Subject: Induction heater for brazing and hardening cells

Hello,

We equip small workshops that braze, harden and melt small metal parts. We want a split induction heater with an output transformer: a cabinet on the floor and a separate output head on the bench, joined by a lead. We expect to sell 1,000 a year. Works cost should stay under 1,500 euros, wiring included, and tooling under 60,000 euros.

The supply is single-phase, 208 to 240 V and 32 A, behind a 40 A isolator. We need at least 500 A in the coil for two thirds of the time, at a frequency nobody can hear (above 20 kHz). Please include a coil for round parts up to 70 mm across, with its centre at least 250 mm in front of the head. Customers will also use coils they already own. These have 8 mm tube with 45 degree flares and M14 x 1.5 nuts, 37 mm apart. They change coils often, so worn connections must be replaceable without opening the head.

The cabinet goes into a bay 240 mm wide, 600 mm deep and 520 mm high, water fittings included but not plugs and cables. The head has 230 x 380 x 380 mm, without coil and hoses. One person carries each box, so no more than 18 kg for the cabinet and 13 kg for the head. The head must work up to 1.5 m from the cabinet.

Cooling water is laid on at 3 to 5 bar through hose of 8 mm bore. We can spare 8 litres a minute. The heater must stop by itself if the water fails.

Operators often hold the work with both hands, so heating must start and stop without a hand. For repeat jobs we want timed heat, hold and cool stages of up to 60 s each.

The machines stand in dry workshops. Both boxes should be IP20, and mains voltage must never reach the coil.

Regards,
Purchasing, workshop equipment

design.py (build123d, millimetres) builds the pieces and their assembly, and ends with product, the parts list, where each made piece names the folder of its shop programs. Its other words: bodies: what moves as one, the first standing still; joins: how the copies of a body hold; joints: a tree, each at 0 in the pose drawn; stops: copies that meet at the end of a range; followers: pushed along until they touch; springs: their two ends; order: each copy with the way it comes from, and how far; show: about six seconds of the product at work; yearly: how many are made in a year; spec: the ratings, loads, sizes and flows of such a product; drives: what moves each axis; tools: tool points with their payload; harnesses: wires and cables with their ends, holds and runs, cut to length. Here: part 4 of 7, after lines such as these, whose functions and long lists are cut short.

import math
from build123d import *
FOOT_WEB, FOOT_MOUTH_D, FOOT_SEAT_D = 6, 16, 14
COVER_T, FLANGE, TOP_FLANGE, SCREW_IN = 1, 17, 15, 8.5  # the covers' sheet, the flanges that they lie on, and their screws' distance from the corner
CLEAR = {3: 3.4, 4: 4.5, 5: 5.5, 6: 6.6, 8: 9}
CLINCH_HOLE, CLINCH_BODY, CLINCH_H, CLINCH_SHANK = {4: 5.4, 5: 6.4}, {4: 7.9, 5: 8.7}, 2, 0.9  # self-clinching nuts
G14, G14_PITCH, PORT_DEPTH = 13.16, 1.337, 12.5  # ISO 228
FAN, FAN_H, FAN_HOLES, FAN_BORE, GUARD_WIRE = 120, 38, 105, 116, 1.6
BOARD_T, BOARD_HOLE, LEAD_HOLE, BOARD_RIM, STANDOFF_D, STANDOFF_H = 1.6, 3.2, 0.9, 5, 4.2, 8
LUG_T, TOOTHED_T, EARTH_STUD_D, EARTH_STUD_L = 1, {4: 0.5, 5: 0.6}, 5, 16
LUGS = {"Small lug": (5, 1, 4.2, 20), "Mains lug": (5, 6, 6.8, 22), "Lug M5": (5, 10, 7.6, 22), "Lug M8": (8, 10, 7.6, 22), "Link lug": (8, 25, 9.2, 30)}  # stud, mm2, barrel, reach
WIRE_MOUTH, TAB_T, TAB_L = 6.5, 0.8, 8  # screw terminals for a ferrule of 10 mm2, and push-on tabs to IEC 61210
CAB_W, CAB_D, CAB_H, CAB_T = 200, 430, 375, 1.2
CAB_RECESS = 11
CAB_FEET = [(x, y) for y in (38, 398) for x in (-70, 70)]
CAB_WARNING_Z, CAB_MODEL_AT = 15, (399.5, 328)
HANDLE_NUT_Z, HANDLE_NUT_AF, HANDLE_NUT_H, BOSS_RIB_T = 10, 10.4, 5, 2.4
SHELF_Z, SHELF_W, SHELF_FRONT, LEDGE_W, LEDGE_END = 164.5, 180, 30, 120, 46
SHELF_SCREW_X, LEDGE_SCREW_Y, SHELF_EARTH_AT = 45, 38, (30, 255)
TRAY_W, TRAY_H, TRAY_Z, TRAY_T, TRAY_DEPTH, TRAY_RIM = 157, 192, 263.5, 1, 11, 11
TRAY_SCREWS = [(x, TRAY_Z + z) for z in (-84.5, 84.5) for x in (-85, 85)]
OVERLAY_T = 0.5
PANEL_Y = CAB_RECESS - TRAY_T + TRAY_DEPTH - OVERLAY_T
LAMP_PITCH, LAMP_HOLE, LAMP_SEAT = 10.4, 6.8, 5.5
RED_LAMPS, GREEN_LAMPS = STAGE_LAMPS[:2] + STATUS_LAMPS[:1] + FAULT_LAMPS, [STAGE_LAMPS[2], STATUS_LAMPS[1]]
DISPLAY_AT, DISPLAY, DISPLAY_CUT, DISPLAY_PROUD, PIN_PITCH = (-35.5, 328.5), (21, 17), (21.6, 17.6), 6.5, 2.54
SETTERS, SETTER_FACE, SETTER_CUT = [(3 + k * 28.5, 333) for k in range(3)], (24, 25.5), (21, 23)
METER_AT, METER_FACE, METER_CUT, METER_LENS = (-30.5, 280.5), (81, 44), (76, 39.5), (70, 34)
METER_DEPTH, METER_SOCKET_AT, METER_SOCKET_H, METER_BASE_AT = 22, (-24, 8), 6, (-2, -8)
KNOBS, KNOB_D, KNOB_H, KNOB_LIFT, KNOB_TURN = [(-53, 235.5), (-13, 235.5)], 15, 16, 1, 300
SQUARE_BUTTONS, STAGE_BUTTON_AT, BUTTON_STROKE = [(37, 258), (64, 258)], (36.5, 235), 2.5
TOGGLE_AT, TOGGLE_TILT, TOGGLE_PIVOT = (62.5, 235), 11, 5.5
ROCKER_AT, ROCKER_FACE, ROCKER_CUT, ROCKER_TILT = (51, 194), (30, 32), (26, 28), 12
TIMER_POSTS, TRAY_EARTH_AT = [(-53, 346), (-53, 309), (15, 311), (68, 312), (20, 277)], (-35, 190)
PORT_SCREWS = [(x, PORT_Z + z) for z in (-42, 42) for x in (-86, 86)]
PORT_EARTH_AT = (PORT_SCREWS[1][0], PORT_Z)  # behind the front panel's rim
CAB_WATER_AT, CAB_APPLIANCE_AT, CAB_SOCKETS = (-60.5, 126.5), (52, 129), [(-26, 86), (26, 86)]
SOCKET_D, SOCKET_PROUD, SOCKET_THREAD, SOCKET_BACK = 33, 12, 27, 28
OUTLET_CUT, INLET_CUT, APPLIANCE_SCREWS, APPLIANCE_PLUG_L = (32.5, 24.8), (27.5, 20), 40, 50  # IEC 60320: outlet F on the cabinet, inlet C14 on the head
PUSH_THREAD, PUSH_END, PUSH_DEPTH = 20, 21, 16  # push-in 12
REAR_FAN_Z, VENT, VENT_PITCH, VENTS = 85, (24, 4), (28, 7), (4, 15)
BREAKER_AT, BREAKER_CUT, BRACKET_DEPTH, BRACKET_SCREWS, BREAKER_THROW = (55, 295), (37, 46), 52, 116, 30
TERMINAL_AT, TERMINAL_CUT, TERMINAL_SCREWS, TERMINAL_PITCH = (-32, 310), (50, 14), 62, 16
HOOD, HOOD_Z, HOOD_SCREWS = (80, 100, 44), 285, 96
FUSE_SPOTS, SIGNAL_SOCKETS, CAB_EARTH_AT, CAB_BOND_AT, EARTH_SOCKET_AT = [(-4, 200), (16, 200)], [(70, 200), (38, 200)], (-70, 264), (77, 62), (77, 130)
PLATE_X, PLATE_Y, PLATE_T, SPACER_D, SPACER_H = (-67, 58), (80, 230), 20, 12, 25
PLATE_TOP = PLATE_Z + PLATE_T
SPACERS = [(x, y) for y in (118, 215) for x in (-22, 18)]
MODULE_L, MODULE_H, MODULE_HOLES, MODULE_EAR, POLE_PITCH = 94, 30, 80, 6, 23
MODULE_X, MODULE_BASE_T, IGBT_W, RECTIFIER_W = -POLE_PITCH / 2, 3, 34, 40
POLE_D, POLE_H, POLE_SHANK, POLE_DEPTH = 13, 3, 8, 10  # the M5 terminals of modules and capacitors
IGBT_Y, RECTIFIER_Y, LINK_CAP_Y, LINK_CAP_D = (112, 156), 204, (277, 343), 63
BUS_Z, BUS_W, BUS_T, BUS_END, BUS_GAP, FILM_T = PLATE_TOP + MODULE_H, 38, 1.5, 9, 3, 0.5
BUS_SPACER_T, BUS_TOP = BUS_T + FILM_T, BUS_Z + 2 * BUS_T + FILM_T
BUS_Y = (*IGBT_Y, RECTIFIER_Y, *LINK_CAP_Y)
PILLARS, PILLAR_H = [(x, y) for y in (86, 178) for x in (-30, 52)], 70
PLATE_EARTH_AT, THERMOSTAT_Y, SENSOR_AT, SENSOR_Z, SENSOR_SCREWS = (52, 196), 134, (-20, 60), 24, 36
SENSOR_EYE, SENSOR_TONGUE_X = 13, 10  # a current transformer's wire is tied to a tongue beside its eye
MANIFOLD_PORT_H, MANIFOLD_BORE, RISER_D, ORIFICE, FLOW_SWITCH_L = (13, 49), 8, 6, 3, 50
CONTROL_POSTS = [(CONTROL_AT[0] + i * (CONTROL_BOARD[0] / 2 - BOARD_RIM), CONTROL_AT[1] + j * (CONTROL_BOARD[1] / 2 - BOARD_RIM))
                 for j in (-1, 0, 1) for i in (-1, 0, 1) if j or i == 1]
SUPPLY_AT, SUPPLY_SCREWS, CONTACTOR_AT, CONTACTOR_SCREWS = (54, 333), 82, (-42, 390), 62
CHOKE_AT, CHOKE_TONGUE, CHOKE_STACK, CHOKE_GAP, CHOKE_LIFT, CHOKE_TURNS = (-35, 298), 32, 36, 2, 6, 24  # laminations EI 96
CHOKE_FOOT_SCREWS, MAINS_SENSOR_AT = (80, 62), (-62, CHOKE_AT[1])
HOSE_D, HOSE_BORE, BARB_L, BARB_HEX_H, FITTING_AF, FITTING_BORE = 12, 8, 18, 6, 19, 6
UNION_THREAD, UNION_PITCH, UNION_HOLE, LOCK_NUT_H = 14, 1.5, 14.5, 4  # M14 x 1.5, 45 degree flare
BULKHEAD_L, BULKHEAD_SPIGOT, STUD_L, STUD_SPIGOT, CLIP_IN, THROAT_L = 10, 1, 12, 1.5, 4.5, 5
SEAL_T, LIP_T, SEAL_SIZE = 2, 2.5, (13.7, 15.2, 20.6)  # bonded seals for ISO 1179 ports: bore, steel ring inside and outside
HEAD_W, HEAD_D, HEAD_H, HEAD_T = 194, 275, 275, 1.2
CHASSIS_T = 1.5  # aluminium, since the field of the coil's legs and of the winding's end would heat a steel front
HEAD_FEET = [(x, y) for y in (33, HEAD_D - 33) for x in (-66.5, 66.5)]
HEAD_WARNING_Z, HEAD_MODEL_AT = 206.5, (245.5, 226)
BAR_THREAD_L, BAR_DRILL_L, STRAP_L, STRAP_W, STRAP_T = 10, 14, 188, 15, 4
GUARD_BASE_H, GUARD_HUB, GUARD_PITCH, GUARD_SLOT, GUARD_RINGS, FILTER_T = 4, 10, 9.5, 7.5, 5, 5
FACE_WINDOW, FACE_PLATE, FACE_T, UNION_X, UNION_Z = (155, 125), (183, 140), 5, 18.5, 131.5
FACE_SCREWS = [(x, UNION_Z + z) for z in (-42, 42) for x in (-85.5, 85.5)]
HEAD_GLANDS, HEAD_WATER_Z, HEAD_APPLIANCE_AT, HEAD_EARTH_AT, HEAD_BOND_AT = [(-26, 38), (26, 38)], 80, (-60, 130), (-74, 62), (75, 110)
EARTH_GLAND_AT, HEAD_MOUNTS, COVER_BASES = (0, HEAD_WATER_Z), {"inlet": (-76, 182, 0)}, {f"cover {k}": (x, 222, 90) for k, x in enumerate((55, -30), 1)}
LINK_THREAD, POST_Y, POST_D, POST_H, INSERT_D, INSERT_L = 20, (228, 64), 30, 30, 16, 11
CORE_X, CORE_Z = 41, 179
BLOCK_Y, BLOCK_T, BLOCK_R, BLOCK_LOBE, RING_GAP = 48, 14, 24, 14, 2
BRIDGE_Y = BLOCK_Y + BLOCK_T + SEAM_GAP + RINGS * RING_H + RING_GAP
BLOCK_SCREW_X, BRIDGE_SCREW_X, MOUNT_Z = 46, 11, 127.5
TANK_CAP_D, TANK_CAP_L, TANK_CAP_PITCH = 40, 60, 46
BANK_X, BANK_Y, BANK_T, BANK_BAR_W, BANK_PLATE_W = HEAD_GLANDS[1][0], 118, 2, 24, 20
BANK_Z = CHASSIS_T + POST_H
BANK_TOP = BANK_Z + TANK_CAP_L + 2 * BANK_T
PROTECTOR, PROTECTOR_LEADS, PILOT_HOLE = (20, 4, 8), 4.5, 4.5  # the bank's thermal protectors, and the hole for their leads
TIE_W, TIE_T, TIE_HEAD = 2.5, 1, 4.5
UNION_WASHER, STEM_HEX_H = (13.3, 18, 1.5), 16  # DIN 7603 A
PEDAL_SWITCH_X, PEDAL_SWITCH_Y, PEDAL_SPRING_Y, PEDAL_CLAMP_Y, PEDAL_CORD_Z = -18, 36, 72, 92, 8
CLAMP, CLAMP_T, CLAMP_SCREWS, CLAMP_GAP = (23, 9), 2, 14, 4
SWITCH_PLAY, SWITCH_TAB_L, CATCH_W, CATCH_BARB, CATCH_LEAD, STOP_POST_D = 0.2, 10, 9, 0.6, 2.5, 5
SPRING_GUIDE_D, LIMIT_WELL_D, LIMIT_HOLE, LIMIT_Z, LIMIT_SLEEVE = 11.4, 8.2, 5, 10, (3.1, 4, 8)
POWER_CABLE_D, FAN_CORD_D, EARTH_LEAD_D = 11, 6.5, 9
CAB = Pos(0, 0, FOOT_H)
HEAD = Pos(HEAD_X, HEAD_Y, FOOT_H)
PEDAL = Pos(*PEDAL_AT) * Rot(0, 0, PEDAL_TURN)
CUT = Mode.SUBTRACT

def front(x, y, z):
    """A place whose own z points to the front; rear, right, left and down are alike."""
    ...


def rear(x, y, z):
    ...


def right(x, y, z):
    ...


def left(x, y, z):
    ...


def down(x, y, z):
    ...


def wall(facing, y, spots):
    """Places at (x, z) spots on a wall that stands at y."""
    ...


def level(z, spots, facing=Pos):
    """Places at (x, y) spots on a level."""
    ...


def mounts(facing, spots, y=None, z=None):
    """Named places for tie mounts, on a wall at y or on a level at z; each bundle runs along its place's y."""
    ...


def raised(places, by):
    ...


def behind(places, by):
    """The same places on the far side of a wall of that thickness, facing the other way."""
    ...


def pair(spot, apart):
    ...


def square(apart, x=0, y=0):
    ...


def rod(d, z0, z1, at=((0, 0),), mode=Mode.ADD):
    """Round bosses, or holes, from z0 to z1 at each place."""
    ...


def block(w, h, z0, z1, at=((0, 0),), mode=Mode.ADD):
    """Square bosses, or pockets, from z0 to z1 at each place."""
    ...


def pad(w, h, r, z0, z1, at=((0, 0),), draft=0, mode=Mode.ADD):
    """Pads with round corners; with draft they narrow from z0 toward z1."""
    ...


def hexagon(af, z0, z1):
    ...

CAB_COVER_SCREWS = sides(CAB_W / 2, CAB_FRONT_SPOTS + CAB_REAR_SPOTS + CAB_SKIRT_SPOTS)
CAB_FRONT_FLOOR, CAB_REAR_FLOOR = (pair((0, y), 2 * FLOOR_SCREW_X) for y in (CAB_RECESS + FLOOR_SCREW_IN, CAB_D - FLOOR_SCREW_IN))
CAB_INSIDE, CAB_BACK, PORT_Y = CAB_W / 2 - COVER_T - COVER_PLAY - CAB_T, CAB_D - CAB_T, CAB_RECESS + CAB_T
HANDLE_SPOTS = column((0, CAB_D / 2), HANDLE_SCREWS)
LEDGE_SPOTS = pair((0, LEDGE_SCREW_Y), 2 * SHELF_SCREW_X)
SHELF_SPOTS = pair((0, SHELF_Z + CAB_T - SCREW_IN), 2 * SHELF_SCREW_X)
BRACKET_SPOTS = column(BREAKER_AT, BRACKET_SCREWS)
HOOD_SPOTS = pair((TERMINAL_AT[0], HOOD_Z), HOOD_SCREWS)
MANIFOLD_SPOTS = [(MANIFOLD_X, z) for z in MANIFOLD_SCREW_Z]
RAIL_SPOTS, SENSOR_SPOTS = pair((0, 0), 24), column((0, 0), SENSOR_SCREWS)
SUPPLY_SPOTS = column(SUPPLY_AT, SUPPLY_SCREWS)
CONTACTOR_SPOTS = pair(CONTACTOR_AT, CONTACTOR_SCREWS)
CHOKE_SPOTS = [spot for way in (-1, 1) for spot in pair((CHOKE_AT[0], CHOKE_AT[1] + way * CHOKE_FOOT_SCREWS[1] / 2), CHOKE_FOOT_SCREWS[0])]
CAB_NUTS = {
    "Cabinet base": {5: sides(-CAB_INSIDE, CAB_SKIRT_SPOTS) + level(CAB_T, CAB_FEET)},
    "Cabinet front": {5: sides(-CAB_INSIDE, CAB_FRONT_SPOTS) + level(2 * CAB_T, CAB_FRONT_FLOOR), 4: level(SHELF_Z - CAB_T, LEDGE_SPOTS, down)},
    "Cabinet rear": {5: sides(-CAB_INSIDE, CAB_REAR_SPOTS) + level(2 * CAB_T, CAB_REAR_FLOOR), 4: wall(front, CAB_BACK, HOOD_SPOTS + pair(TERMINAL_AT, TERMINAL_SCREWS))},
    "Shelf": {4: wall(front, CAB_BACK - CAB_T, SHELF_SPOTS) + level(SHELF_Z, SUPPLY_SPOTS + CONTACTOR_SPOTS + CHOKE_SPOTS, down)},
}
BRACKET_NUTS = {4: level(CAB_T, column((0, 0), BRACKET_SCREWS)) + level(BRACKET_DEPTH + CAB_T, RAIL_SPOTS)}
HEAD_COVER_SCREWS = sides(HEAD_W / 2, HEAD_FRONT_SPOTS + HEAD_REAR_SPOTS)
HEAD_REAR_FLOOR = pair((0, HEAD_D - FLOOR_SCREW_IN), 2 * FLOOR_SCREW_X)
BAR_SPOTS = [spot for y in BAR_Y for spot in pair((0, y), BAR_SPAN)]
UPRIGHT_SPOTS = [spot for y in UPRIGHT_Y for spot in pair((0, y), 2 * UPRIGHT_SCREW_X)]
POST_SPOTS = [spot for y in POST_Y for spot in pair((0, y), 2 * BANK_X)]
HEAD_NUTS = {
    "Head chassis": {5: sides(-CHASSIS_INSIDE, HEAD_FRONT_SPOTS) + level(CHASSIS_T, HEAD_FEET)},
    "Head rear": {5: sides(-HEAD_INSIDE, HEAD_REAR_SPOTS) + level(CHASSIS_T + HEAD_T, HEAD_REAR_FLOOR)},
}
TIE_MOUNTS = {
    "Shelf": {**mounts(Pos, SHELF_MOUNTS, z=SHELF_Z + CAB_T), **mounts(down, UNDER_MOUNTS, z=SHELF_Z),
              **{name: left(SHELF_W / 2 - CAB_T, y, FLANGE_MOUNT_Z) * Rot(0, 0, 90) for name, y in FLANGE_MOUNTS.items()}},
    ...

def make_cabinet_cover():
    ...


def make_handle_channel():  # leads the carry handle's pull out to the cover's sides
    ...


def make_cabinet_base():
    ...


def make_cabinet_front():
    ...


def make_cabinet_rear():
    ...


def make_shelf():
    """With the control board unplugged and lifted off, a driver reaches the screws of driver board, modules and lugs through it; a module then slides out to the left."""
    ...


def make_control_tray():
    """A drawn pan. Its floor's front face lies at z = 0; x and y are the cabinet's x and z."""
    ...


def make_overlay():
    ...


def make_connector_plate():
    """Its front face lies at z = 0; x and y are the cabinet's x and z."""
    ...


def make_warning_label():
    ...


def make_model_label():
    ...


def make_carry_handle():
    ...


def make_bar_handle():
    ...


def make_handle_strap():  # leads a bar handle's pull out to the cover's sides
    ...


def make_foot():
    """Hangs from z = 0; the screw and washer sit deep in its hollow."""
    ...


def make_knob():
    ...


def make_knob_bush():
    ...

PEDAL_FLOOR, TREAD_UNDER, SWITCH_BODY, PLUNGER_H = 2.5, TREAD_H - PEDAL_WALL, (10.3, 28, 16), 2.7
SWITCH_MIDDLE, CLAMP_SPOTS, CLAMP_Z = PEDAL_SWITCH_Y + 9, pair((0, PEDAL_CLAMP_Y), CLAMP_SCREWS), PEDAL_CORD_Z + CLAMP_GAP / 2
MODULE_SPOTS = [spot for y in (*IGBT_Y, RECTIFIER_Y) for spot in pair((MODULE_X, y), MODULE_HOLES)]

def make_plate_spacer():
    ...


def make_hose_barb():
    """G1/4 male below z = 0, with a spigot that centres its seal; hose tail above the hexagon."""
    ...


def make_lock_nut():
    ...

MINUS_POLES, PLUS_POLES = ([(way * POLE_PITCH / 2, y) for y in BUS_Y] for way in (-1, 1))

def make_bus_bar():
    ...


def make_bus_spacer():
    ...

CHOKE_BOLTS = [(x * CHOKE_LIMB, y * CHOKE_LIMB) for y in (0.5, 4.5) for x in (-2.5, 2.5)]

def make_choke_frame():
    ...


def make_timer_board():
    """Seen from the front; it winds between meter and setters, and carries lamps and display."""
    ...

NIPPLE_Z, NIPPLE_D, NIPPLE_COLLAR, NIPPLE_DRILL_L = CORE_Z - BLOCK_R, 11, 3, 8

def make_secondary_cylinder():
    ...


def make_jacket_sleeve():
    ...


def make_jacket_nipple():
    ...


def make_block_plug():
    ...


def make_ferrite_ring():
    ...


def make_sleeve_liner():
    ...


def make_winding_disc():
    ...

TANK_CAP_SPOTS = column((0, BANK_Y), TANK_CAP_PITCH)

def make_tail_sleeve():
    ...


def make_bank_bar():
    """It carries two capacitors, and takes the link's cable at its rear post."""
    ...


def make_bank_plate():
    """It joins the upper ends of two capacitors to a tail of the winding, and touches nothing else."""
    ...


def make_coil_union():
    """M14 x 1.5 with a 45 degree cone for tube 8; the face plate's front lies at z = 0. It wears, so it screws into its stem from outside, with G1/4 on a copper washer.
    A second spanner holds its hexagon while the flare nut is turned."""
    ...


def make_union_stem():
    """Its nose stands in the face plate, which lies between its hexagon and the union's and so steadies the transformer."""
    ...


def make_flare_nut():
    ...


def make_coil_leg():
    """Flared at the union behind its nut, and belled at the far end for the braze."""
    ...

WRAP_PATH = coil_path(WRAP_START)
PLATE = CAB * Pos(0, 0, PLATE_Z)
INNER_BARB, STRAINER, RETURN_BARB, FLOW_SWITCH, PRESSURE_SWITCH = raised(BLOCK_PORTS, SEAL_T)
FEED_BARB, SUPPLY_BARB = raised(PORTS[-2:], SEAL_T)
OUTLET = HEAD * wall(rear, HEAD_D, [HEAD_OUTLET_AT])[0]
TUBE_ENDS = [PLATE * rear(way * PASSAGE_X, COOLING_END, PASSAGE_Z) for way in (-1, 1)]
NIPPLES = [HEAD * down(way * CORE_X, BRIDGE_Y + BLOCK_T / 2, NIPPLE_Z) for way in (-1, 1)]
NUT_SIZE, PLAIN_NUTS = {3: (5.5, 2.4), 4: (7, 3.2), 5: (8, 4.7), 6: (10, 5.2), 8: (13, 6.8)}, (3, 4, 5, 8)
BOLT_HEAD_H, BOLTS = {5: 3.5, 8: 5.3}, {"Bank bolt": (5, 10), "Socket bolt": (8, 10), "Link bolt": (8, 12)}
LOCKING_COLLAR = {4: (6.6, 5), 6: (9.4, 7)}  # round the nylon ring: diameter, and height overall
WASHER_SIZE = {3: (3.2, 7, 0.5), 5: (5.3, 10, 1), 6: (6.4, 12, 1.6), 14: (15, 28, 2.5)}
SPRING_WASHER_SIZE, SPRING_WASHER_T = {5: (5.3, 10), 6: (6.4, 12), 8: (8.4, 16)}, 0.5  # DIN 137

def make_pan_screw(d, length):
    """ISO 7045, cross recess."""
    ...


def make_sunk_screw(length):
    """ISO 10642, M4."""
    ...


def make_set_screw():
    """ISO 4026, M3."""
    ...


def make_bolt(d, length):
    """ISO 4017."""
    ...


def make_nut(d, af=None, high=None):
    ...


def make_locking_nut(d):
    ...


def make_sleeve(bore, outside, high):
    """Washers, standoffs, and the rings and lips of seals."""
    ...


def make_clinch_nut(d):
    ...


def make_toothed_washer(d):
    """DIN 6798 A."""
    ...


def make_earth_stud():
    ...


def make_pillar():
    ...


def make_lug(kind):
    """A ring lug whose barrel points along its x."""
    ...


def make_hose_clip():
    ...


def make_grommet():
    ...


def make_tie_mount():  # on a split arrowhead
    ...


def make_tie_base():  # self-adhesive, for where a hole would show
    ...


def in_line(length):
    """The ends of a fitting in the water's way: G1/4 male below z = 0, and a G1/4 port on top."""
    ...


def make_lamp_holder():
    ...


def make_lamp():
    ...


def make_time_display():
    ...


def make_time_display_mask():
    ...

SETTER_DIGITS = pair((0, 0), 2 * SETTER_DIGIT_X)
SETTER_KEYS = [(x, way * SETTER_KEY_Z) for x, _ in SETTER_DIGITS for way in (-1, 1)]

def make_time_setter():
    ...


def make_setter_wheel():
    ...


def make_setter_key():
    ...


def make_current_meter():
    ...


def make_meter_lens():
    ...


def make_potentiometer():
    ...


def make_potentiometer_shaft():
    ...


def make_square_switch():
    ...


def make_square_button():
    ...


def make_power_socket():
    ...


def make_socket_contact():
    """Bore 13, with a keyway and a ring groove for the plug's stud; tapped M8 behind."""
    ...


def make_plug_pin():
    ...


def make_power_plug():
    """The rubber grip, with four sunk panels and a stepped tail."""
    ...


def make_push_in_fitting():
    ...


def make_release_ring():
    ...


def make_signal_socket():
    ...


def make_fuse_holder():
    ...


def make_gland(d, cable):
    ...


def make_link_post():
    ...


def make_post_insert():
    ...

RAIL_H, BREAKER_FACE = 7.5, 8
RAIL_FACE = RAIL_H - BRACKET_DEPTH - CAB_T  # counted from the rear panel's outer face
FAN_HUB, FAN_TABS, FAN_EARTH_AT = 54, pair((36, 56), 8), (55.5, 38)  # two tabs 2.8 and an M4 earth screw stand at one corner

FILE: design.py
def make_fan_frame():
    with BuildPart() as frame:
        pad(FAN, FAN, 6, 0, 4)
        pad(FAN, FAN, 6, FAN_H - 4, FAN_H)
        rod(FAN - 1, 4, FAN_H - 4)
        rod(9, 4, FAN_H - 4, square(FAN_HOLES))
        rod(FAN_BORE, 0, FAN_H, mode=CUT)
        block(FAN_BORE + 1, 5, 0, 3, [Rot(0, 0, 45), Rot(0, 0, -45)])
        rod(FAN_HUB, 0, 4)
        rod(FAN_HUB - 6, 4, 28)
        rod(4.04, 6, 28, mode=CUT)
        rod(CLEAR[4], 0, FAN_H, square(FAN_HOLES), CUT)
        block(0.5, 2.8, FAN_H, FAN_H + TAB_L, FAN_TABS)
        rod(4, FAN_H, FAN_H + LUG_T, [FAN_EARTH_AT])
        rod(7, FAN_H + LUG_T, FAN_H + 3.5, [FAN_EARTH_AT])
    return frame.part


def make_fan_rotor():
    with BuildPart() as rotor:
        with PolarLocations(39, 5), Locations(Pos(0, 0, 20) * Rot(40, 0, 0)):
            Box(40, 38, 1.5)
        rod(FAN_BORE - 3, 0, FAN_H, mode=Mode.INTERSECT)
        rod(FAN_HUB, 6, FAN_H - 3)
        rod(FAN_HUB - 4, 6, 30, mode=CUT)
        rod(4, 6, 30)
    return rotor.part


def make_finger_guard():
    """Wire rings on two crossed ribs, with an eye at each of the fan's screws."""
    reach = FAN_HOLES / math.sqrt(2)
    with BuildPart() as guard:
        block(2 * reach, GUARD_WIRE, 0, GUARD_WIRE, [Rot(0, 0, 45), Rot(0, 0, -45)])
        rod(CLEAR[4] + 2 * GUARD_WIRE, 0, GUARD_WIRE, square(FAN_HOLES))
        rod(CLEAR[4], 0, GUARD_WIRE, square(FAN_HOLES), CUT)
        with Locations((0, 0, 1.25 * GUARD_WIRE)):
            for r in range(9, FAN // 2, 7):
                Torus(r, GUARD_WIRE / 2)
    return guard.part


def make_pole():
    """A tapped terminal that is potted in its unit; its face lies at z = 0."""
    with BuildPart() as pole:
        rod(POLE_D, -POLE_H, 0)
        rod(POLE_SHANK, -POLE_DEPTH, -POLE_H)
        rod(5, -POLE_DEPTH, 0, mode=CUT)
    return pole.part

def make_module_base(width):
    with BuildPart() as base:
        pad(MODULE_L, width, 3, 0, MODULE_BASE_T)
        rod(CLEAR[6], 0, MODULE_BASE_T, pair((0, 0), MODULE_HOLES), CUT)
    return base.part


def power_module(width, terminals):
    """A case with two ears for M6, and seats for its terminals on top."""
    pad(MODULE_L, width, 3, MODULE_BASE_T, MODULE_EAR)
    block(MODULE_HOLES - 14, width, MODULE_EAR, MODULE_H - POLE_H)
    rod(POLE_SHANK, MODULE_H - POLE_DEPTH, MODULE_H, terminals, CUT)
    rod(CLEAR[6], 0, MODULE_EAR, pair((0, 0), MODULE_HOLES), CUT)


IGBT_POLES = [(k * POLE_PITCH, 0) for k in (-1, 0, 1)]  # output, minus, plus
RECTIFIER_POLES = [(-POLE_PITCH, -11), (-POLE_PITCH, 11), *IGBT_POLES[1:]]  # mains, mains, minus, plus
MODULE_POLES = [(MODULE_X + x, row + y) for row, poles in zip((*IGBT_Y, RECTIFIER_Y), (IGBT_POLES, IGBT_POLES, RECTIFIER_POLES)) for x, y in poles]
GATE_TABS, CAP_POLES = [(MODULE_HOLES / 2, way * 12) for way in (-1, 1)], pair((0, 0), POLE_PITCH)
TANK_POLES = [Pos(0, 0, TANK_CAP_L / 2), down(0, 0, -TANK_CAP_L / 2)]


def make_igbt_module():
    with BuildPart() as module:
        power_module(IGBT_W, IGBT_POLES)
        block(13, 8, MODULE_EAR, MODULE_H - 8, GATE_TABS)
        block(0.5, 2.8, MODULE_H - 8, MODULE_H, [tab for at in GATE_TABS for tab in pair(at, 4)])
    return module.part


def make_rectifier():
    with BuildPart() as module:
        power_module(RECTIFIER_W, RECTIFIER_POLES)
    return module.part


def make_link_capacitor():
    top = BUS_Z - CAB_T
    with BuildPart() as capacitor:
        rod(LINK_CAP_D, 0, top - 6)
        fillet(capacitor.edges().filter_by(GeomType.CIRCLE), 2)
        rod(8, -12, 0)
        rod(POLE_D + 2, top - 6, top - POLE_H, CAP_POLES)
        rod(POLE_SHANK, top - POLE_DEPTH, top, CAP_POLES, CUT)
    return capacitor.part


def strapped(w, deep, high):
    """A case on two cranked lugs, which stand clear of the upper bus bar."""
    for length, y, z0, z1 in ((12, 0.5, 0, LUG_T), (LUG_T, 6, 0, 4), (7, 9, 4, 4 + LUG_T)):
        block(11, length, z0, z1, [(x, y) for x, _ in CAP_POLES])
    pad(w, deep, 1.5, 4, 4 + high, [(0, 9 + deep / 2)])
    rod(CLEAR[5], 0, LUG_T, CAP_POLES, CUT)


def make_snubber():
    with BuildPart() as snubber:
        strapped(42, 22, 26)
    return snubber.part


def make_bleed_resistor():
    with BuildPart() as resistor:
        strapped(48, 10, 10)
    return resistor.part


def make_tank_capacitor():
    with BuildPart() as capacitor:
        rod(TANK_CAP_D, POLE_H - TANK_CAP_L / 2, TANK_CAP_L / 2 - POLE_H)
        fillet(capacitor.edges().filter_by(GeomType.CIRCLE), 2)
        rod(POLE_SHANK, -POLE_DEPTH, 0, TANK_POLES, CUT)
    return capacitor.part


PRIMARY_TABS, SECONDARY_TABS, BOBBIN_TOP = pair((0, -25), 14), pair((0, 25), 14), 46


def make_control_transformer():
    with BuildPart() as transformer:
        pad(SUPPLY_SCREWS + 14, 36, 4, 0, CAB_T)
        block(68, 36, CAB_T, 58)
        pad(43, 62, 8, 13, BOBBIN_TOP)
        for width, tabs in ((6.3, PRIMARY_TABS), (4.8, SECONDARY_TABS)):
            block(width, TAB_T, BOBBIN_TOP, BOBBIN_TOP + TAB_L, tabs)
        rod(CLEAR[4], 0, CAB_T, pair((0, 0), SUPPLY_SCREWS), CUT)
    return transformer.part


# Each pole is a box terminal with a tab 6.3 beside it; in each pair the line comes before the neutral
CONTACTOR_W, CONTACTOR_DECK, BOX_X, BOX_Y, BOX = 52, 53, 19, 11, 10
CONTACTOR_INLETS, CONTACTOR_OUTLETS = ([facing(way * (BOX_X + BOX / 2), y, CONTACTOR_DECK + BOX / 2) for y in (BOX_Y, -BOX_Y)] for facing, way in ((right, 1), (left, -1)))
INLET_TABS, OUTLET_TABS = ([(x, y) for y in (20, -20)] for x in (BOX_X, -BOX_X))
COIL_FACE, COIL_TABS = right(CONTACTOR_W / 2, -14, 14), pair((0, 0), 9)


def make_contactor():
    deck, boxes = CONTACTOR_DECK, [(x, y) for x in (BOX_X, -BOX_X) for y in (BOX_Y, -BOX_Y)]
    with BuildPart() as contactor:
        pad(CONTACTOR_SCREWS + 10, 45, 3, 0, CAB_T)
        block(CONTACTOR_W, 45, CAB_T, deck)
        block(24, 45, deck, deck + 21)
        block(CONTACTOR_W, 3, deck, deck + 11)
        block(BOX, BOX, deck, deck + BOX, boxes)
        rod(7, deck + BOX, deck + BOX + 2, boxes)
        rod(WIRE_MOUTH, -BOX, 0, CONTACTOR_INLETS + CONTACTOR_OUTLETS, CUT)
        block(6.3, TAB_T, deck, deck + TAB_L, INLET_TABS + OUTLET_TABS)
        block(TAB_T, 6.3, 0, TAB_L, [COIL_FACE * Pos(*tab) for tab in COIL_TABS])
        rod(CLEAR[4], 0, CAB_T, pair((0, 0), CONTACTOR_SCREWS), CUT)
    return contactor.part


SENSOR_TONGUE = Pos(-SENSOR_TONGUE_X, 0, SENSOR_Z - SENSOR_EYE / 2) * Rot(0, 0, 90)


def make_current_transformer():
    eye = [right(0, 0, SENSOR_Z)]
    with BuildPart() as sensor:
        pad(14, SENSOR_SCREWS + 10, 3, 0, 2)
        block(12, 16, 2, SENSOR_Z)
        rod(26, -6, 6, eye)
        block(5, SENSOR_TONGUE_X, -2, -0.1, [SENSOR_TONGUE])
        rod(SENSOR_EYE, -6, 6, eye, CUT)
        rod(CLEAR[4], 0, 2, SENSOR_SPOTS, CUT)
    return sensor.part


def make_thermal_switch():
    with BuildPart() as switch:
        hexagon(16, 0, 4)
        rod(4, -6, 0)
        rod(15, 4, 13)
        block(0.8, 4.8, 13, 20, pair((0, 0), 9))
    return switch.part


def make_thermal_protector():
    """A bimetal contact in an insulating case and sleeve; its leads leave along its x."""
    with BuildPart() as protector:
        Box(*PROTECTOR)
        fillet(protector.edges().filter_by(Axis.X), 1)
    return protector.part


def make_cable_tie():
    """As it lies round a capacitor and the protector in front of it."""
    length, t, _ = PROTECTOR
    r, corner = TANK_CAP_D / 2, Vector(length / 2, -TANK_CAP_D / 2 - t)
    touch = (corner.normalized() * r).rotate(Axis.Z, math.degrees(math.acos(r / corner.length)))
    with BuildPart() as tie:
        with BuildSketch(mode=Mode.PRIVATE) as bundle:
            with BuildLine():
                Polyline(touch, corner, (-corner.X, corner.Y), (-touch.X, touch.Y))
                ThreePointArc((-touch.X, touch.Y), (0, r), touch)
            make_face()
        with BuildSketch():
            offset(bundle.sketch, TIE_T)
        extrude(amount=TIE_W / 2, both=True)
        block(TIE_HEAD, TIE_HEAD, -TIE_HEAD / 2, TIE_HEAD / 2, [(0, r + TIE_HEAD / 2 + TIE_T / 2)])
        extrude(bundle.sketch, TIE_HEAD, both=True, mode=CUT)
    return tie.part


def make_pressure_switch():
    with BuildPart() as switch:
        hexagon(22, 0, 10)
        rod(G14, -10, 0)
        rod(22, 10, 32)
        block(0.8, 6.3, 32, 40, pair((0, 0), 9))
        rod(3, -10, 2, mode=CUT)
    return switch.part


def make_flow_switch():
    """The stream pushes a sprung piston's magnet under the reed contact on its back."""
    with BuildPart() as switch:
        hexagon(22, 0, FLOW_SWITCH_L)
        block(10, 8, 10, FLOW_SWITCH_L - 10, [(0, 14)])
        in_line(FLOW_SWITCH_L)
    return switch.part


def make_pedal_switch():
    with BuildPart() as switch:
        block(*SWITCH_BODY[:2], 0, SWITCH_BODY[2], [(0, SWITCH_MIDDLE - PEDAL_SWITCH_Y)])
        for z in (6, 11):
            block(4.8, SWITCH_TAB_L, z, z + 0.5, [(0, SWITCH_MIDDLE - PEDAL_SWITCH_Y + (SWITCH_BODY[1] + SWITCH_TAB_L) / 2)])
        block(4.1, 3.1, SWITCH_BODY[2] - 6.2, SWITCH_BODY[2], mode=CUT)
        rod(3.1, -6, 6, [right(0, SWITCH_MIDDLE - PEDAL_SWITCH_Y + way * 11.1, SWITCH_BODY[2] / 2 + way * 5.15) for way in (-1, 1)], CUT)
    return switch.part


def make_pedal_plunger():
    with BuildPart() as plunger:
        block(4, 3, SWITCH_BODY[2] - 4, SWITCH_BODY[2] + PLUNGER_H)
        fillet(plunger.edges().group_by(Axis.Z)[-1].filter_by(Axis.X), 1.2)
    return plunger.part


# ---------------------------------------------------------------- where the copies stand


def within(frame, places):
    return [frame * place for place in places]


def on_panel(spots, z=0):
    return within(CAB, wall(front, PANEL_Y - z, spots))


def inside(places):
    """The inner faces for places on the cabinet's wall (first half) and on the head's (second half)."""
    half = len(places) // 2
    return behind(places[:half], CAB_T) + behind(places[half:], HEAD_T)


def pointing(places, turns):
    return [place * Rot(0, 0, turn) for place, turn in zip(places, turns)]


TRAY = CAB * front(0, PANEL_Y + OVERLAY_T, 0)
FACE = HEAD * front(0, CHASSIS_T, 0)
COIL = HEAD * Pos(0, CHASSIS_T, UNION_Z)
GUARD_PLACE = HEAD * Pos(0, HEAD_D / 2, HEAD_H)
BREAKER, TERMINAL, HOOD_PLACE, *SIGNALS = within(CAB, wall(rear, CAB_D, [BREAKER_AT, TERMINAL_AT, (TERMINAL_AT[0], HOOD_Z), *SIGNAL_SOCKETS]))
FUSES = within(CAB, wall(rear, CAB_D, FUSE_SPOTS))
GLAND = HOOD_PLACE * front(0, -HOOD[1] / 2, HOOD[2] / 2)
BRACKET, RAIL = BREAKER * down(0, 0, -CAB_T), BREAKER * Pos(0, 0, RAIL_FACE - RAIL_H)
SENSOR, SUPPLY = CAB * Pos(*SENSOR_AT, CAB_T), CAB * Pos(*SUPPLY_AT, SHELF_Z + CAB_T) * Rot(0, 0, 90)
MAINS_SENSOR = CAB * down(*MAINS_SENSOR_AT, SHELF_Z) * Rot(0, 0, 90)
CONTACTOR, CHOKE = CAB * Pos(*CONTACTOR_AT, SHELF_Z + CAB_T), CAB * front(*CHOKE_AT, SHELF_Z + CAB_T + CHOKE_LIFT)
CONTROL_Z, DRIVER_Z = SHELF_Z + STANDOFF_H, PLATE_TOP + PILLAR_H
TIME_DISPLAY, METER, START, STOP, STAGE, TOGGLE, ROCKER = on_panel([DISPLAY_AT, METER_AT, *SQUARE_BUTTONS, STAGE_BUTTON_AT, TOGGLE_AT, ROCKER_AT])
CHANNELS = within(CAB, level(CAB_H - COVER_T, HANDLE_SPOTS, down))
FEET = within(CAB, level(0, CAB_FEET)) + within(HEAD, level(0, HEAD_FEET))
FANS = [CAB * front(0, CAB_BACK, REAR_FAN_Z), GUARD_PLACE * down(0, 0, -COVER_T) * Rot(0, 0, -90)]
SOCKETS, LINK_GLANDS = within(CAB, wall(front, PORT_Y, CAB_SOCKETS)), within(HEAD, wall(rear, HEAD_D, HEAD_GLANDS))
EARTH_SOCKET, EARTH_GLAND = CAB * wall(rear, CAB_D, [EARTH_SOCKET_AT])[0], HEAD * wall(rear, HEAD_D, [EARTH_GLAND_AT])[0]
TIE_BASES = {"meter back": METER * down(*METER_BASE_AT, -METER_DEPTH), **{name: HEAD * place for name, place in mounts(down, COVER_BASES, z=HEAD_H - COVER_T).items()}}
POSTS = within(HEAD, level(CHASSIS_T, POST_SPOTS))
APPLIANCES = within(CAB, wall(front, PORT_Y, [CAB_APPLIANCE_AT])) + within(HEAD, wall(rear, HEAD_D, [HEAD_APPLIANCE_AT]))
SMALL_LUG, MAINS_LUG, POWER_LUG, SOCKET_LUG, LINK_LUG = LUGS
# Each earth stud: its place on the sheet's far face, the sheet's thickness, and its lugs with the ways that they point
STUDS = {"Cabinet rear": (CAB * wall(front, CAB_D, [CAB_EARTH_AT])[0], CAB_T, [(POWER_LUG, 10), (MAINS_LUG, -75)]),
         "Shelf": (CAB * Pos(*SHELF_EARTH_AT, SHELF_Z), CAB_T, [(MAINS_LUG, 55), (MAINS_LUG, 18)]),
         "Connector plate": (CAB * wall(rear, PORT_Y, [PORT_EARTH_AT])[0], CAB_T, [(MAINS_LUG, -70), (SMALL_LUG, 10), (SMALL_LUG, 80)]),
         "Control tray": (TRAY * down(*TRAY_EARTH_AT, 0), TRAY_T, [(SMALL_LUG, 0)]),
         "Head rear": (HEAD * wall(front, HEAD_D, [HEAD_EARTH_AT])[0], HEAD_T, [(SMALL_LUG, 65), (SMALL_LUG, 105)]),
         "cabinet bond": (CAB * wall(front, CAB_D, [CAB_BOND_AT])[0], CAB_T, [(MAINS_LUG, 80), (SMALL_LUG, 115)]),
         "head bond": (HEAD * wall(front, HEAD_D, [HEAD_BOND_AT])[0], HEAD_T, [(MAINS_LUG, 180)])}
BOND_SHEETS = {"cabinet bond": "Cabinet rear", "head bond": "Head rear"}  # the two ends of the head's earth lead; the other studs are named for their sheets
KEYS = [setter * Pos(*key) for setter in on_panel(SETTERS) for key in SETTER_KEYS]
*IGBTS, RECTIFIER = within(CAB, level(PLATE_TOP, [(MODULE_X, y) for y in (*IGBT_Y, RECTIFIER_Y)]))
UNIONS = within(FACE, level(0, pair((0, UNION_Z), 2 * UNION_X)))
CORES = within(HEAD, wall(rear, BLOCK_Y, pair((0, CORE_Z), 2 * CORE_X)))
BLOCKS = HEAD * front(0, BLOCK_Y, 0)
BANKS = within(HEAD, level(0, pair((0, 0), 2 * BANK_X)))
TANK_CAPS = [bank * place for bank in BANKS for place in level((BANK_Z + BANK_TOP) / 2, TANK_CAP_SPOTS)]
CABLE_TIES = TANK_CAPS[1::2]
PROTECTORS = pointing([place * Pos(0, -(TANK_CAP_D + PROTECTOR[1]) / 2) for place in CABLE_TIES], (0, 180))
MICROSWITCH, LIMIT = PEDAL * Pos(PEDAL_SWITCH_X, PEDAL_SWITCH_Y, PEDAL_FLOOR), PEDAL * down(0, PEDAL_SPRING_Y, LIMIT_Z)
COLLAR = COIL * Location(Plane(WRAP_PATH @ 1, z_dir=WRAP_PATH % 1))
LIP = Pos(0, 0, (SEAL_T - LIP_T) / 2)
STRAPPED_Y = (*IGBT_Y, LINK_CAP_Y[0])

MAINS_LUGS = pointing(within(RECTIFIER, level(MODULE_H, RECTIFIER_POLES[:2])), (130, 90))
OUTPUT_LUGS = pointing([igbt * Pos(*IGBT_POLES[0], MODULE_H) for igbt in IGBTS], (200, 215))
BANK_LUGS = pointing([bank * Pos(*TANK_CAP_SPOTS[1], BANK_TOP) for bank in BANKS], (90, 90))
EARTH_SEATS = {sheet: stud * Pos(0, 0, t) for sheet, (stud, t, _) in STUDS.items()}
EARTH_LUGS = {use: [(kind, seat * Pos(0, 0, k * LUG_T) * Rot(0, 0, turn)) for k, (kind, turn) in enumerate(lugs)] for use, seat, lugs in (
    *[(sheet, EARTH_SEATS[sheet] * Pos(0, 0, TOOTHED_T[5]), lugs) for sheet, (*_, lugs) in STUDS.items()],
    ("cold plate", PLATE * Pos(*PLATE_EARTH_AT, PLATE_T), [(MAINS_LUG, 80), (MAINS_LUG, -50)]))}
EARTH_TOPS = {use: [lugs[-1][1] * Pos(0, 0, LUG_T)] for use, lugs in EARTH_LUGS.items()}
SOCKET_LUGS = pointing(behind(SOCKETS, SOCKET_BACK), (180, 90))
LINK_LUGS = pointing(raised(POSTS[:2], POST_H + BANK_T), (90, 90))
BOLT_SEATS = {"sockets": raised(SOCKET_LUGS, LUG_T), "posts": behind(POSTS, CHASSIS_T), "bank": raised(POSTS[2:], POST_H + BANK_T)}

CLINCHED = [(CAB, CAB_NUTS), (BRACKET, {"Breaker bracket": BRACKET_NUTS}), (HEAD, HEAD_NUTS)]

# Toothed washers bite through the paint and earth each sheet: under the floor screws, each cover's last screw on the left, and the screws of what hangs on the rear panel
COVER_SEATS = {"cabinet cover": within(CAB, CAB_COVER_SCREWS), "head cover": within(HEAD, HEAD_COVER_SCREWS)}
FLOOR_SEATS = {"front floor": within(CAB, level(0, CAB_FRONT_FLOOR, down)), "rear floor": within(CAB, level(0, CAB_REAR_FLOOR, down)),
               "head floor": within(HEAD, level(0, HEAD_REAR_FLOOR, down))}
REAR_SEATS = {"bracket": within(CAB, wall(rear, CAB_D, BRACKET_SPOTS)), "manifold": within(CAB, wall(rear, CAB_D, MANIFOLD_SPOTS)),
              "hood": within(CAB, wall(rear, CAB_D + HEAD_T, HOOD_SPOTS))}
# Spring washers keep the joints tight that carry current or heat, or that hum
CONTACT_SEATS = {"rectifier": raised(MAINS_LUGS, LUG_T), "output": raised(OUTPUT_LUGS, LUG_T), "plate lugs": raised(EARTH_TOPS["cold plate"], WASHER_SIZE[5][2]),
                 "bus": [CAB * Pos(x, y, BUS_TOP + LUG_T * (y in STRAPPED_Y)) for y in BUS_Y for x, _ in CAP_POLES],
                 **{f"bank {k}": within(bank, level(BANK_Z, TANK_CAP_SPOTS, down) + level(BANK_TOP, TANK_CAP_SPOTS[:1])) for k, bank in enumerate(BANKS, 1)},
                 "tails": raised(BANK_LUGS, LUG_T), "uprights": within(HEAD, level(0, UPRIGHT_SPOTS, down)),
                 "secondary": within(HEAD, wall(front, BLOCK_Y, pair((0, MOUNT_Z), 2 * BLOCK_SCREW_X)) + wall(rear, BRIDGE_Y + BLOCK_T, pair((0, MOUNT_Z), 2 * BRIDGE_SCREW_X)))}
MODULE_SEATS, CAPACITOR_SEATS = within(CAB, level(PLATE_TOP + MODULE_EAR, MODULE_SPOTS)), [CAB * down(0, y, 0) for y in LINK_CAP_Y]
GUARD_SEATS = within(FANS[0], level(FAN_H + GUARD_WIRE, square(FAN_HOLES)))

# Copies of the pieces that serve in several places, by use
USES = {
    "Foot": {"cabinet": FEET[:4], "head": FEET[4:]},
    "Screw M5x8": {**{use: seats[:-1] + raised(seats[-1:], TOOTHED_T[5]) for use, seats in COVER_SEATS.items()},
                   **{use: raised(seats, TOOTHED_T[5]) for use, seats in FLOOR_SEATS.items()},
                   "connector plate": within(CAB, wall(front, CAB_RECESS, PORT_SCREWS)), **{use: raised(CONTACT_SEATS[use], SPRING_WASHER_T) for use in ("rectifier", "output")}},
    "Bank bolt": {use: raised(CONTACT_SEATS[use], SPRING_WASHER_T) for use in ("bank 1", "bank 2", "tails")},
    "Screw M5x12": {"cabinet": behind(FEET[:4], FOOT_WEB + 1), "head": behind(FEET[4:], FOOT_WEB + 1), "face plate": within(FACE, level(CHASSIS_T, FACE_SCREWS)),
                    "bar handles": within(HEAD, level(HEAD_H - COVER_T - STRAP_T, BAR_SPOTS, down)),
                    **{use: raised(CONTACT_SEATS[use], SPRING_WASHER_T) for use in ("uprights", "bus", "plate lugs")}},
    "Screw M5x25": {"secondary": raised(CONTACT_SEATS["secondary"], SPRING_WASHER_T)},
    "Screw M5x35": {"cold plate": within(CAB, level(0, SPACERS, down))},
    "Screw M6x16": {"modules": raised(MODULE_SEATS, SPRING_WASHER_T)},
    "Screw M6x35": {"handle": raised(CHANNELS, CAB_T + WASHER_SIZE[6][2])},
    "Screw M4x8": {"tray": within(TRAY, level(TRAY_DEPTH, TRAY_SCREWS)), "shelf": within(CAB, level(SHELF_Z + CAB_T, LEDGE_SPOTS) + wall(rear, CAB_D, SHELF_SPOTS)),
                   **{use: raised(seats, TOOTHED_T[4]) for use, seats in REAR_SEATS.items()}, "rail": within(RAIL, level(1, RAIL_SPOTS)),
                   "supply": within(CAB, level(SHELF_Z + 2 * CAB_T, SUPPLY_SPOTS + CONTACTOR_SPOTS + CHOKE_SPOTS)),
                   "sensor": within(SENSOR, level(-CAB_T, SENSOR_SPOTS, down)), "mains sensor": within(MAINS_SENSOR, level(-CAB_T, SENSOR_SPOTS, down))},
    "Screw M4x10": {"terminal": within(TERMINAL, level(4, pair((0, 0), TERMINAL_SCREWS)))},

    "Screw M4x45": {"fan": within(FANS[0], level(-CAB_T, square(FAN_HOLES), down)), "choke": within(CHOKE, level(CHOKE_STACK / 2 + CAB_T, CHOKE_BOLTS))},
    "Sunk screw M4x50": {"fan": within(GUARD_PLACE, level(GUARD_BASE_H, square(FAN_HOLES)))},
    "Screw M3x8": {"control": within(CAB, level(CONTROL_Z + BOARD_T, CONTROL_POSTS)), "driver": within(CAB, level(DRIVER_Z + BOARD_T, PILLARS)),
                   "timer": within(TRAY, level(-STANDOFF_H - BOARD_T, TIMER_POSTS, down)),
                   **{box: within(socket, level(3, pair((0, 0), APPLIANCE_SCREWS))) for box, socket in zip(("cabinet", "head"), APPLIANCES)}},
    "Tapping screw": {"clamp": within(PEDAL, level(CLAMP_Z + CLAMP_T, CLAMP_SPOTS))},
    **{f"Clinch nut M{d}": {sheet: within(frame, nuts.get(d, ())) for frame, sheets in CLINCHED for sheet, nuts in sheets.items()} for d in CLINCH_HOLE},
    "Nut M3": {box: within(socket, level(0, pair((0, 0), APPLIANCE_SCREWS))) for box, socket in zip(("cabinet", "head"), inside(APPLIANCES))},
    "Nut M4": {"tray": within(CAB, wall(rear, PORT_Y, TRAY_SCREWS)), "fan": raised(GUARD_SEATS, TOOTHED_T[4]),
               "sensor": within(SENSOR, level(2, SENSOR_SPOTS)), "mains sensor": within(MAINS_SENSOR, level(2, SENSOR_SPOTS))},
    "Nut M5": {"face plate": within(FACE, level(-FACE_T, FACE_SCREWS, down)), **{sheet: EARTH_TOPS[sheet] for sheet in STUDS},
               "connector plate": within(CAB, wall(rear, PORT_Y + CAB_T, PORT_SCREWS))},
    "Nut M8": {"capacitors": raised(CAPACITOR_SEATS, SPRING_WASHER_T)},
    "Locking nut M4": {"fan": within(FANS[1], level(FAN_H, square(FAN_HOLES))), "choke": within(CHOKE, level(-CHOKE_STACK / 2 - CAB_T, CHOKE_BOLTS, down))},
    "Locking nut M6": {"handle": within(CAB, level(CAB_H + HANDLE_NUT_Z, HANDLE_SPOTS))},
    "Washer M5": {"cabinet": behind(FEET[:4], FOOT_WEB), "head": behind(FEET[4:], FOOT_WEB), "plate lugs": EARTH_TOPS["cold plate"]},
    "Washer M6": {"handle": raised(CHANNELS, CAB_T)},
    "Spring washer M5": CONTACT_SEATS,
    "Spring washer M6": {"modules": MODULE_SEATS},
    "Spring washer M8": {**BOLT_SEATS, "link": raised(LINK_LUGS, LUG_T), "capacitors": CAPACITOR_SEATS},
    "Socket bolt": {use: raised(seats, SPRING_WASHER_T) for use, seats in BOLT_SEATS.items()},
    "Link bolt": {"link": raised(LINK_LUGS, LUG_T + SPRING_WASHER_T)},
    "Standoff": {"shelf": within(CAB, level(SHELF_Z, CONTROL_POSTS)), "tray": within(TRAY, level(0, TIMER_POSTS, down))},
    **{kind: {**more, **{use: [place for name, place in lugs if name == kind] for use, lugs in EARTH_LUGS.items()}}
       for kind, more in ((SMALL_LUG, {}), (MAINS_LUG, {}), (POWER_LUG, {"output": OUTPUT_LUGS, "tails": BANK_LUGS, "rectifier": MAINS_LUGS}))},
    SOCKET_LUG: {"sockets": SOCKET_LUGS},
    LINK_LUG: {"link": LINK_LUGS},
    "Tie mount": {sheet: within(HEAD if sheet in HEAD_NUTS else CAB, places.values()) for sheet, places in TIE_MOUNTS.items()},
    "Earth stud": {sheet: [stud] for sheet, (stud, *_) in STUDS.items()},
    "Toothed washer": {**{sheet: [seat] for sheet, seat in EARTH_SEATS.items()}, **{use: seats[-1:] for use, seats in COVER_SEATS.items()}, **FLOOR_SEATS},
    "Toothed washer M4": {**REAR_SEATS, "fan": GUARD_SEATS},
    "Lock nut": {"head": behind([OUTLET], HEAD_T + WASHER_SIZE[UNION_THREAD][2])},
    "Washer M14": {"head": behind([OUTLET], HEAD_T)},
    "Hose barb": {"inlet": [INNER_BARB, SUPPLY_BARB], "manifold": [RETURN_BARB, FEED_BARB]},
    "Jacket nipple": {"jackets": NIPPLES, "cold plate": TUBE_ENDS},
    "Hose clip": {"inlet": raised([INNER_BARB], BARB_HEX_H + CLIP_IN), "cold plate": raised(TUBE_ENDS, NIPPLE_COLLAR + CLIP_IN),
                  "manifold": raised([RETURN_BARB, FEED_BARB], BARB_HEX_H + CLIP_IN), "jackets": pointing(raised(NIPPLES, NIPPLE_COLLAR + CLIP_IN), (90, -90)),
                  "head": behind([OUTLET], BULKHEAD_L + CLIP_IN)},
    "Bus spacer": {"under": within(CAB, level(BUS_Z, PLUS_POLES)), "over": within(CAB, level(BUS_Z + BUS_T, MINUS_POLES))},
}


def every(piece):
    return [place for places in USES[piece].values() for place in places]


if __name__ == "__main__":
    foot, bar_handle, knob, warning_label, model_label = make_foot(), make_bar_handle(), make_knob(), make_warning_label(), make_model_label()
    handle_channel, handle_strap, knob_bush, set_screw = make_handle_channel(), make_handle_strap(), make_knob_bush(), make_set_screw()
    plate_spacer, hose_barb, lock_nut, bus_bar = make_plate_spacer(), make_hose_barb(), make_lock_nut(), make_bus_bar()
    cylinder, jacket_sleeve, nipple, block_plug, ferrite_ring = make_secondary_cylinder(), make_jacket_sleeve(), make_jacket_nipple(), make_block_plug(), make_ferrite_ring()
    winding_disc, bank_plate, coil_union, flare_nut, coil_leg = make_winding_disc(), make_bank_plate(), make_coil_union(), make_flare_nut(), make_coil_leg()
    lamp_holder, lamp, setter, setter_wheel, setter_key = make_lamp_holder(), make_lamp(), make_time_setter(), make_setter_wheel(), make_setter_key()
    pot, pot_shaft, square_switch, square_button = make_potentiometer(), make_potentiometer_shaft(), make_square_switch(), make_square_button()
    power_socket, socket_contact, plug_pin, power_plug = make_power_socket(), make_socket_contact(), make_plug_pin(), make_power_plug()
    push_in, release_ring, link_nut = make_push_in_fitting(), make_release_ring(), make_nut(LINK_THREAD, 26, 6)
    fan_frame, fan_rotor, igbt, snubber, signal_socket = make_fan_frame(), make_fan_rotor(), make_igbt_module(), make_snubber(), make_signal_socket()
    link_capacitor, tank_capacitor, pillar, grommet, hose_clip = make_link_capacitor(), make_tank_capacitor(), make_pillar(), make_grommet(), make_hose_clip()
    choke_frame, toothed_washer = make_choke_frame(), {d: make_toothed_washer(d) for d in TOOTHED_T}
    tie_mount, tie_base, fuse_holder = make_tie_mount(), make_tie_base(), make_fuse_holder()
    seal, seal_ring, union_washer, union_stem = make_sleeve(*SEAL_SIZE[:2], LIP_T), make_sleeve(*SEAL_SIZE[1:], SEAL_T), make_sleeve(*UNION_WASHER), make_union_stem()
    link_gland, link_post, post_insert, sleeve_liner, bus_spacer = make_gland(LINK_THREAD, POWER_CABLE_D), make_link_post(), make_post_insert(), make_sleeve_liner(), make_bus_spacer()
    bank_bar, tail_sleeve, thermal_protector, cable_tie = make_bank_bar(), make_tail_sleeve(), make_thermal_protector(), make_cable_tie()
    bolt = {name: make_bolt(*size) for name, size in BOLTS.items()}
    sunk_screw, earth_stud, standoff = make_sunk_screw(50), make_earth_stud(), make_sleeve(3, STANDOFF_D, STANDOFF_H)
    screw = {(d, length): make_pan_screw(d, length) for d, lengths in {2.9: [9.5, 19], 3: [8], 4: [8, 10, 45], 5: [8, 12, 25, 35], 6: [16, 35]}.items() for length in lengths}
    nut, washer, lug = {d: make_nut(d) for d in PLAIN_NUTS}, {d: make_sleeve(*size) for d, size in WASHER_SIZE.items()}, {kind: make_lug(kind) for kind in LUGS}
    pole, igbt_base, spring_washer = make_pole(), make_module_base(IGBT_W), {d: make_sleeve(*size, SPRING_WASHER_T) for d, size in SPRING_WASHER_SIZE.items()}
    clinch_nut, locking_nut, current_transformer = {d: make_clinch_nut(d) for d in CLINCH_HOLE}, {d: make_locking_nut(d) for d in LOCKING_COLLAR}, make_current_transformer()
    panel_nut = {d: make_nut(d, af, high) for d, af, high in ((6, 8, 1.6), (8, 11, 2), (12, 14, 2.5), (16, 19, 3), (PUSH_THREAD, 24, 4), (25, 30, 5), (SOCKET_THREAD, 32, 8))}
    assembly = Compound(children=[
        CAB * make_cabinet_base(),  # Cabinet base-1
        CAB * make_cabinet_front(),  # Cabinet front-1
        CAB * make_cabinet_rear(),  # Cabinet rear-1
        CAB * make_cabinet_cover(),  # Cabinet cover-1
        CAB * make_shelf(),  # Shelf-1
        CAB * Pos(0, CAB_D / 2, CAB_H) * make_carry_handle(),  # Carry handle-1
        *[place * handle_channel for place in CHANNELS],  # Handle channel
        CAB * front(0, PORT_Y, 0) * make_connector_plate(),  # Connector plate-1
        *[place * foot for place in every("Foot")],  # Foot
        *[place * warning_label for place in (CAB * front(0, CAB_RECESS, CAB_WARNING_Z), HEAD * front(0, 0, HEAD_WARNING_Z))],  # Warning label
        *[place * model_label for place in (CAB * right(CAB_W / 2, *CAB_MODEL_AT), HEAD * right(HEAD_W / 2, *HEAD_MODEL_AT))],  # Model label

        TRAY * make_control_tray(),  # Control tray-1
        TRAY * make_overlay(),  # Overlay-1
        TRAY * Pos(0, 0, -STANDOFF_H - BOARD_T) * make_timer_board(),  # Timer board-1
        *[place * lamp_holder for place in on_panel(RED_LAMPS + GREEN_LAMPS)],  # Lamp holder
        *[place * lamp for place in on_panel(RED_LAMPS, -LAMP_SEAT - 1)],  # Red lamp
        *[place * lamp for place in on_panel(GREEN_LAMPS, -LAMP_SEAT - 1)],  # Green lamp
        TIME_DISPLAY * make_time_display(),  # Time display-1
        TIME_DISPLAY * make_time_display_mask(),  # Time display mask-1
        *[place * setter for place in on_panel(SETTERS)],  # Time setter
        *[place * Pos(*digit) * setter_wheel for place in on_panel(SETTERS) for digit in SETTER_DIGITS],  # Setter wheel
        *[place * setter_key for place in KEYS],  # Setter key
        METER * make_current_meter(),  # Current meter-1
        METER * make_meter_lens(),  # Meter lens-1
        *[place * pot for place in on_panel(KNOBS)],  # Potentiometer
        *[place * pot_shaft for place in on_panel(KNOBS)],  # Potentiometer shaft
        *[place * knob for place in on_panel(KNOBS, KNOB_LIFT)],  # Knob
        *[place * knob_bush for place in on_panel(KNOBS, KNOB_LIFT)],  # Knob bush
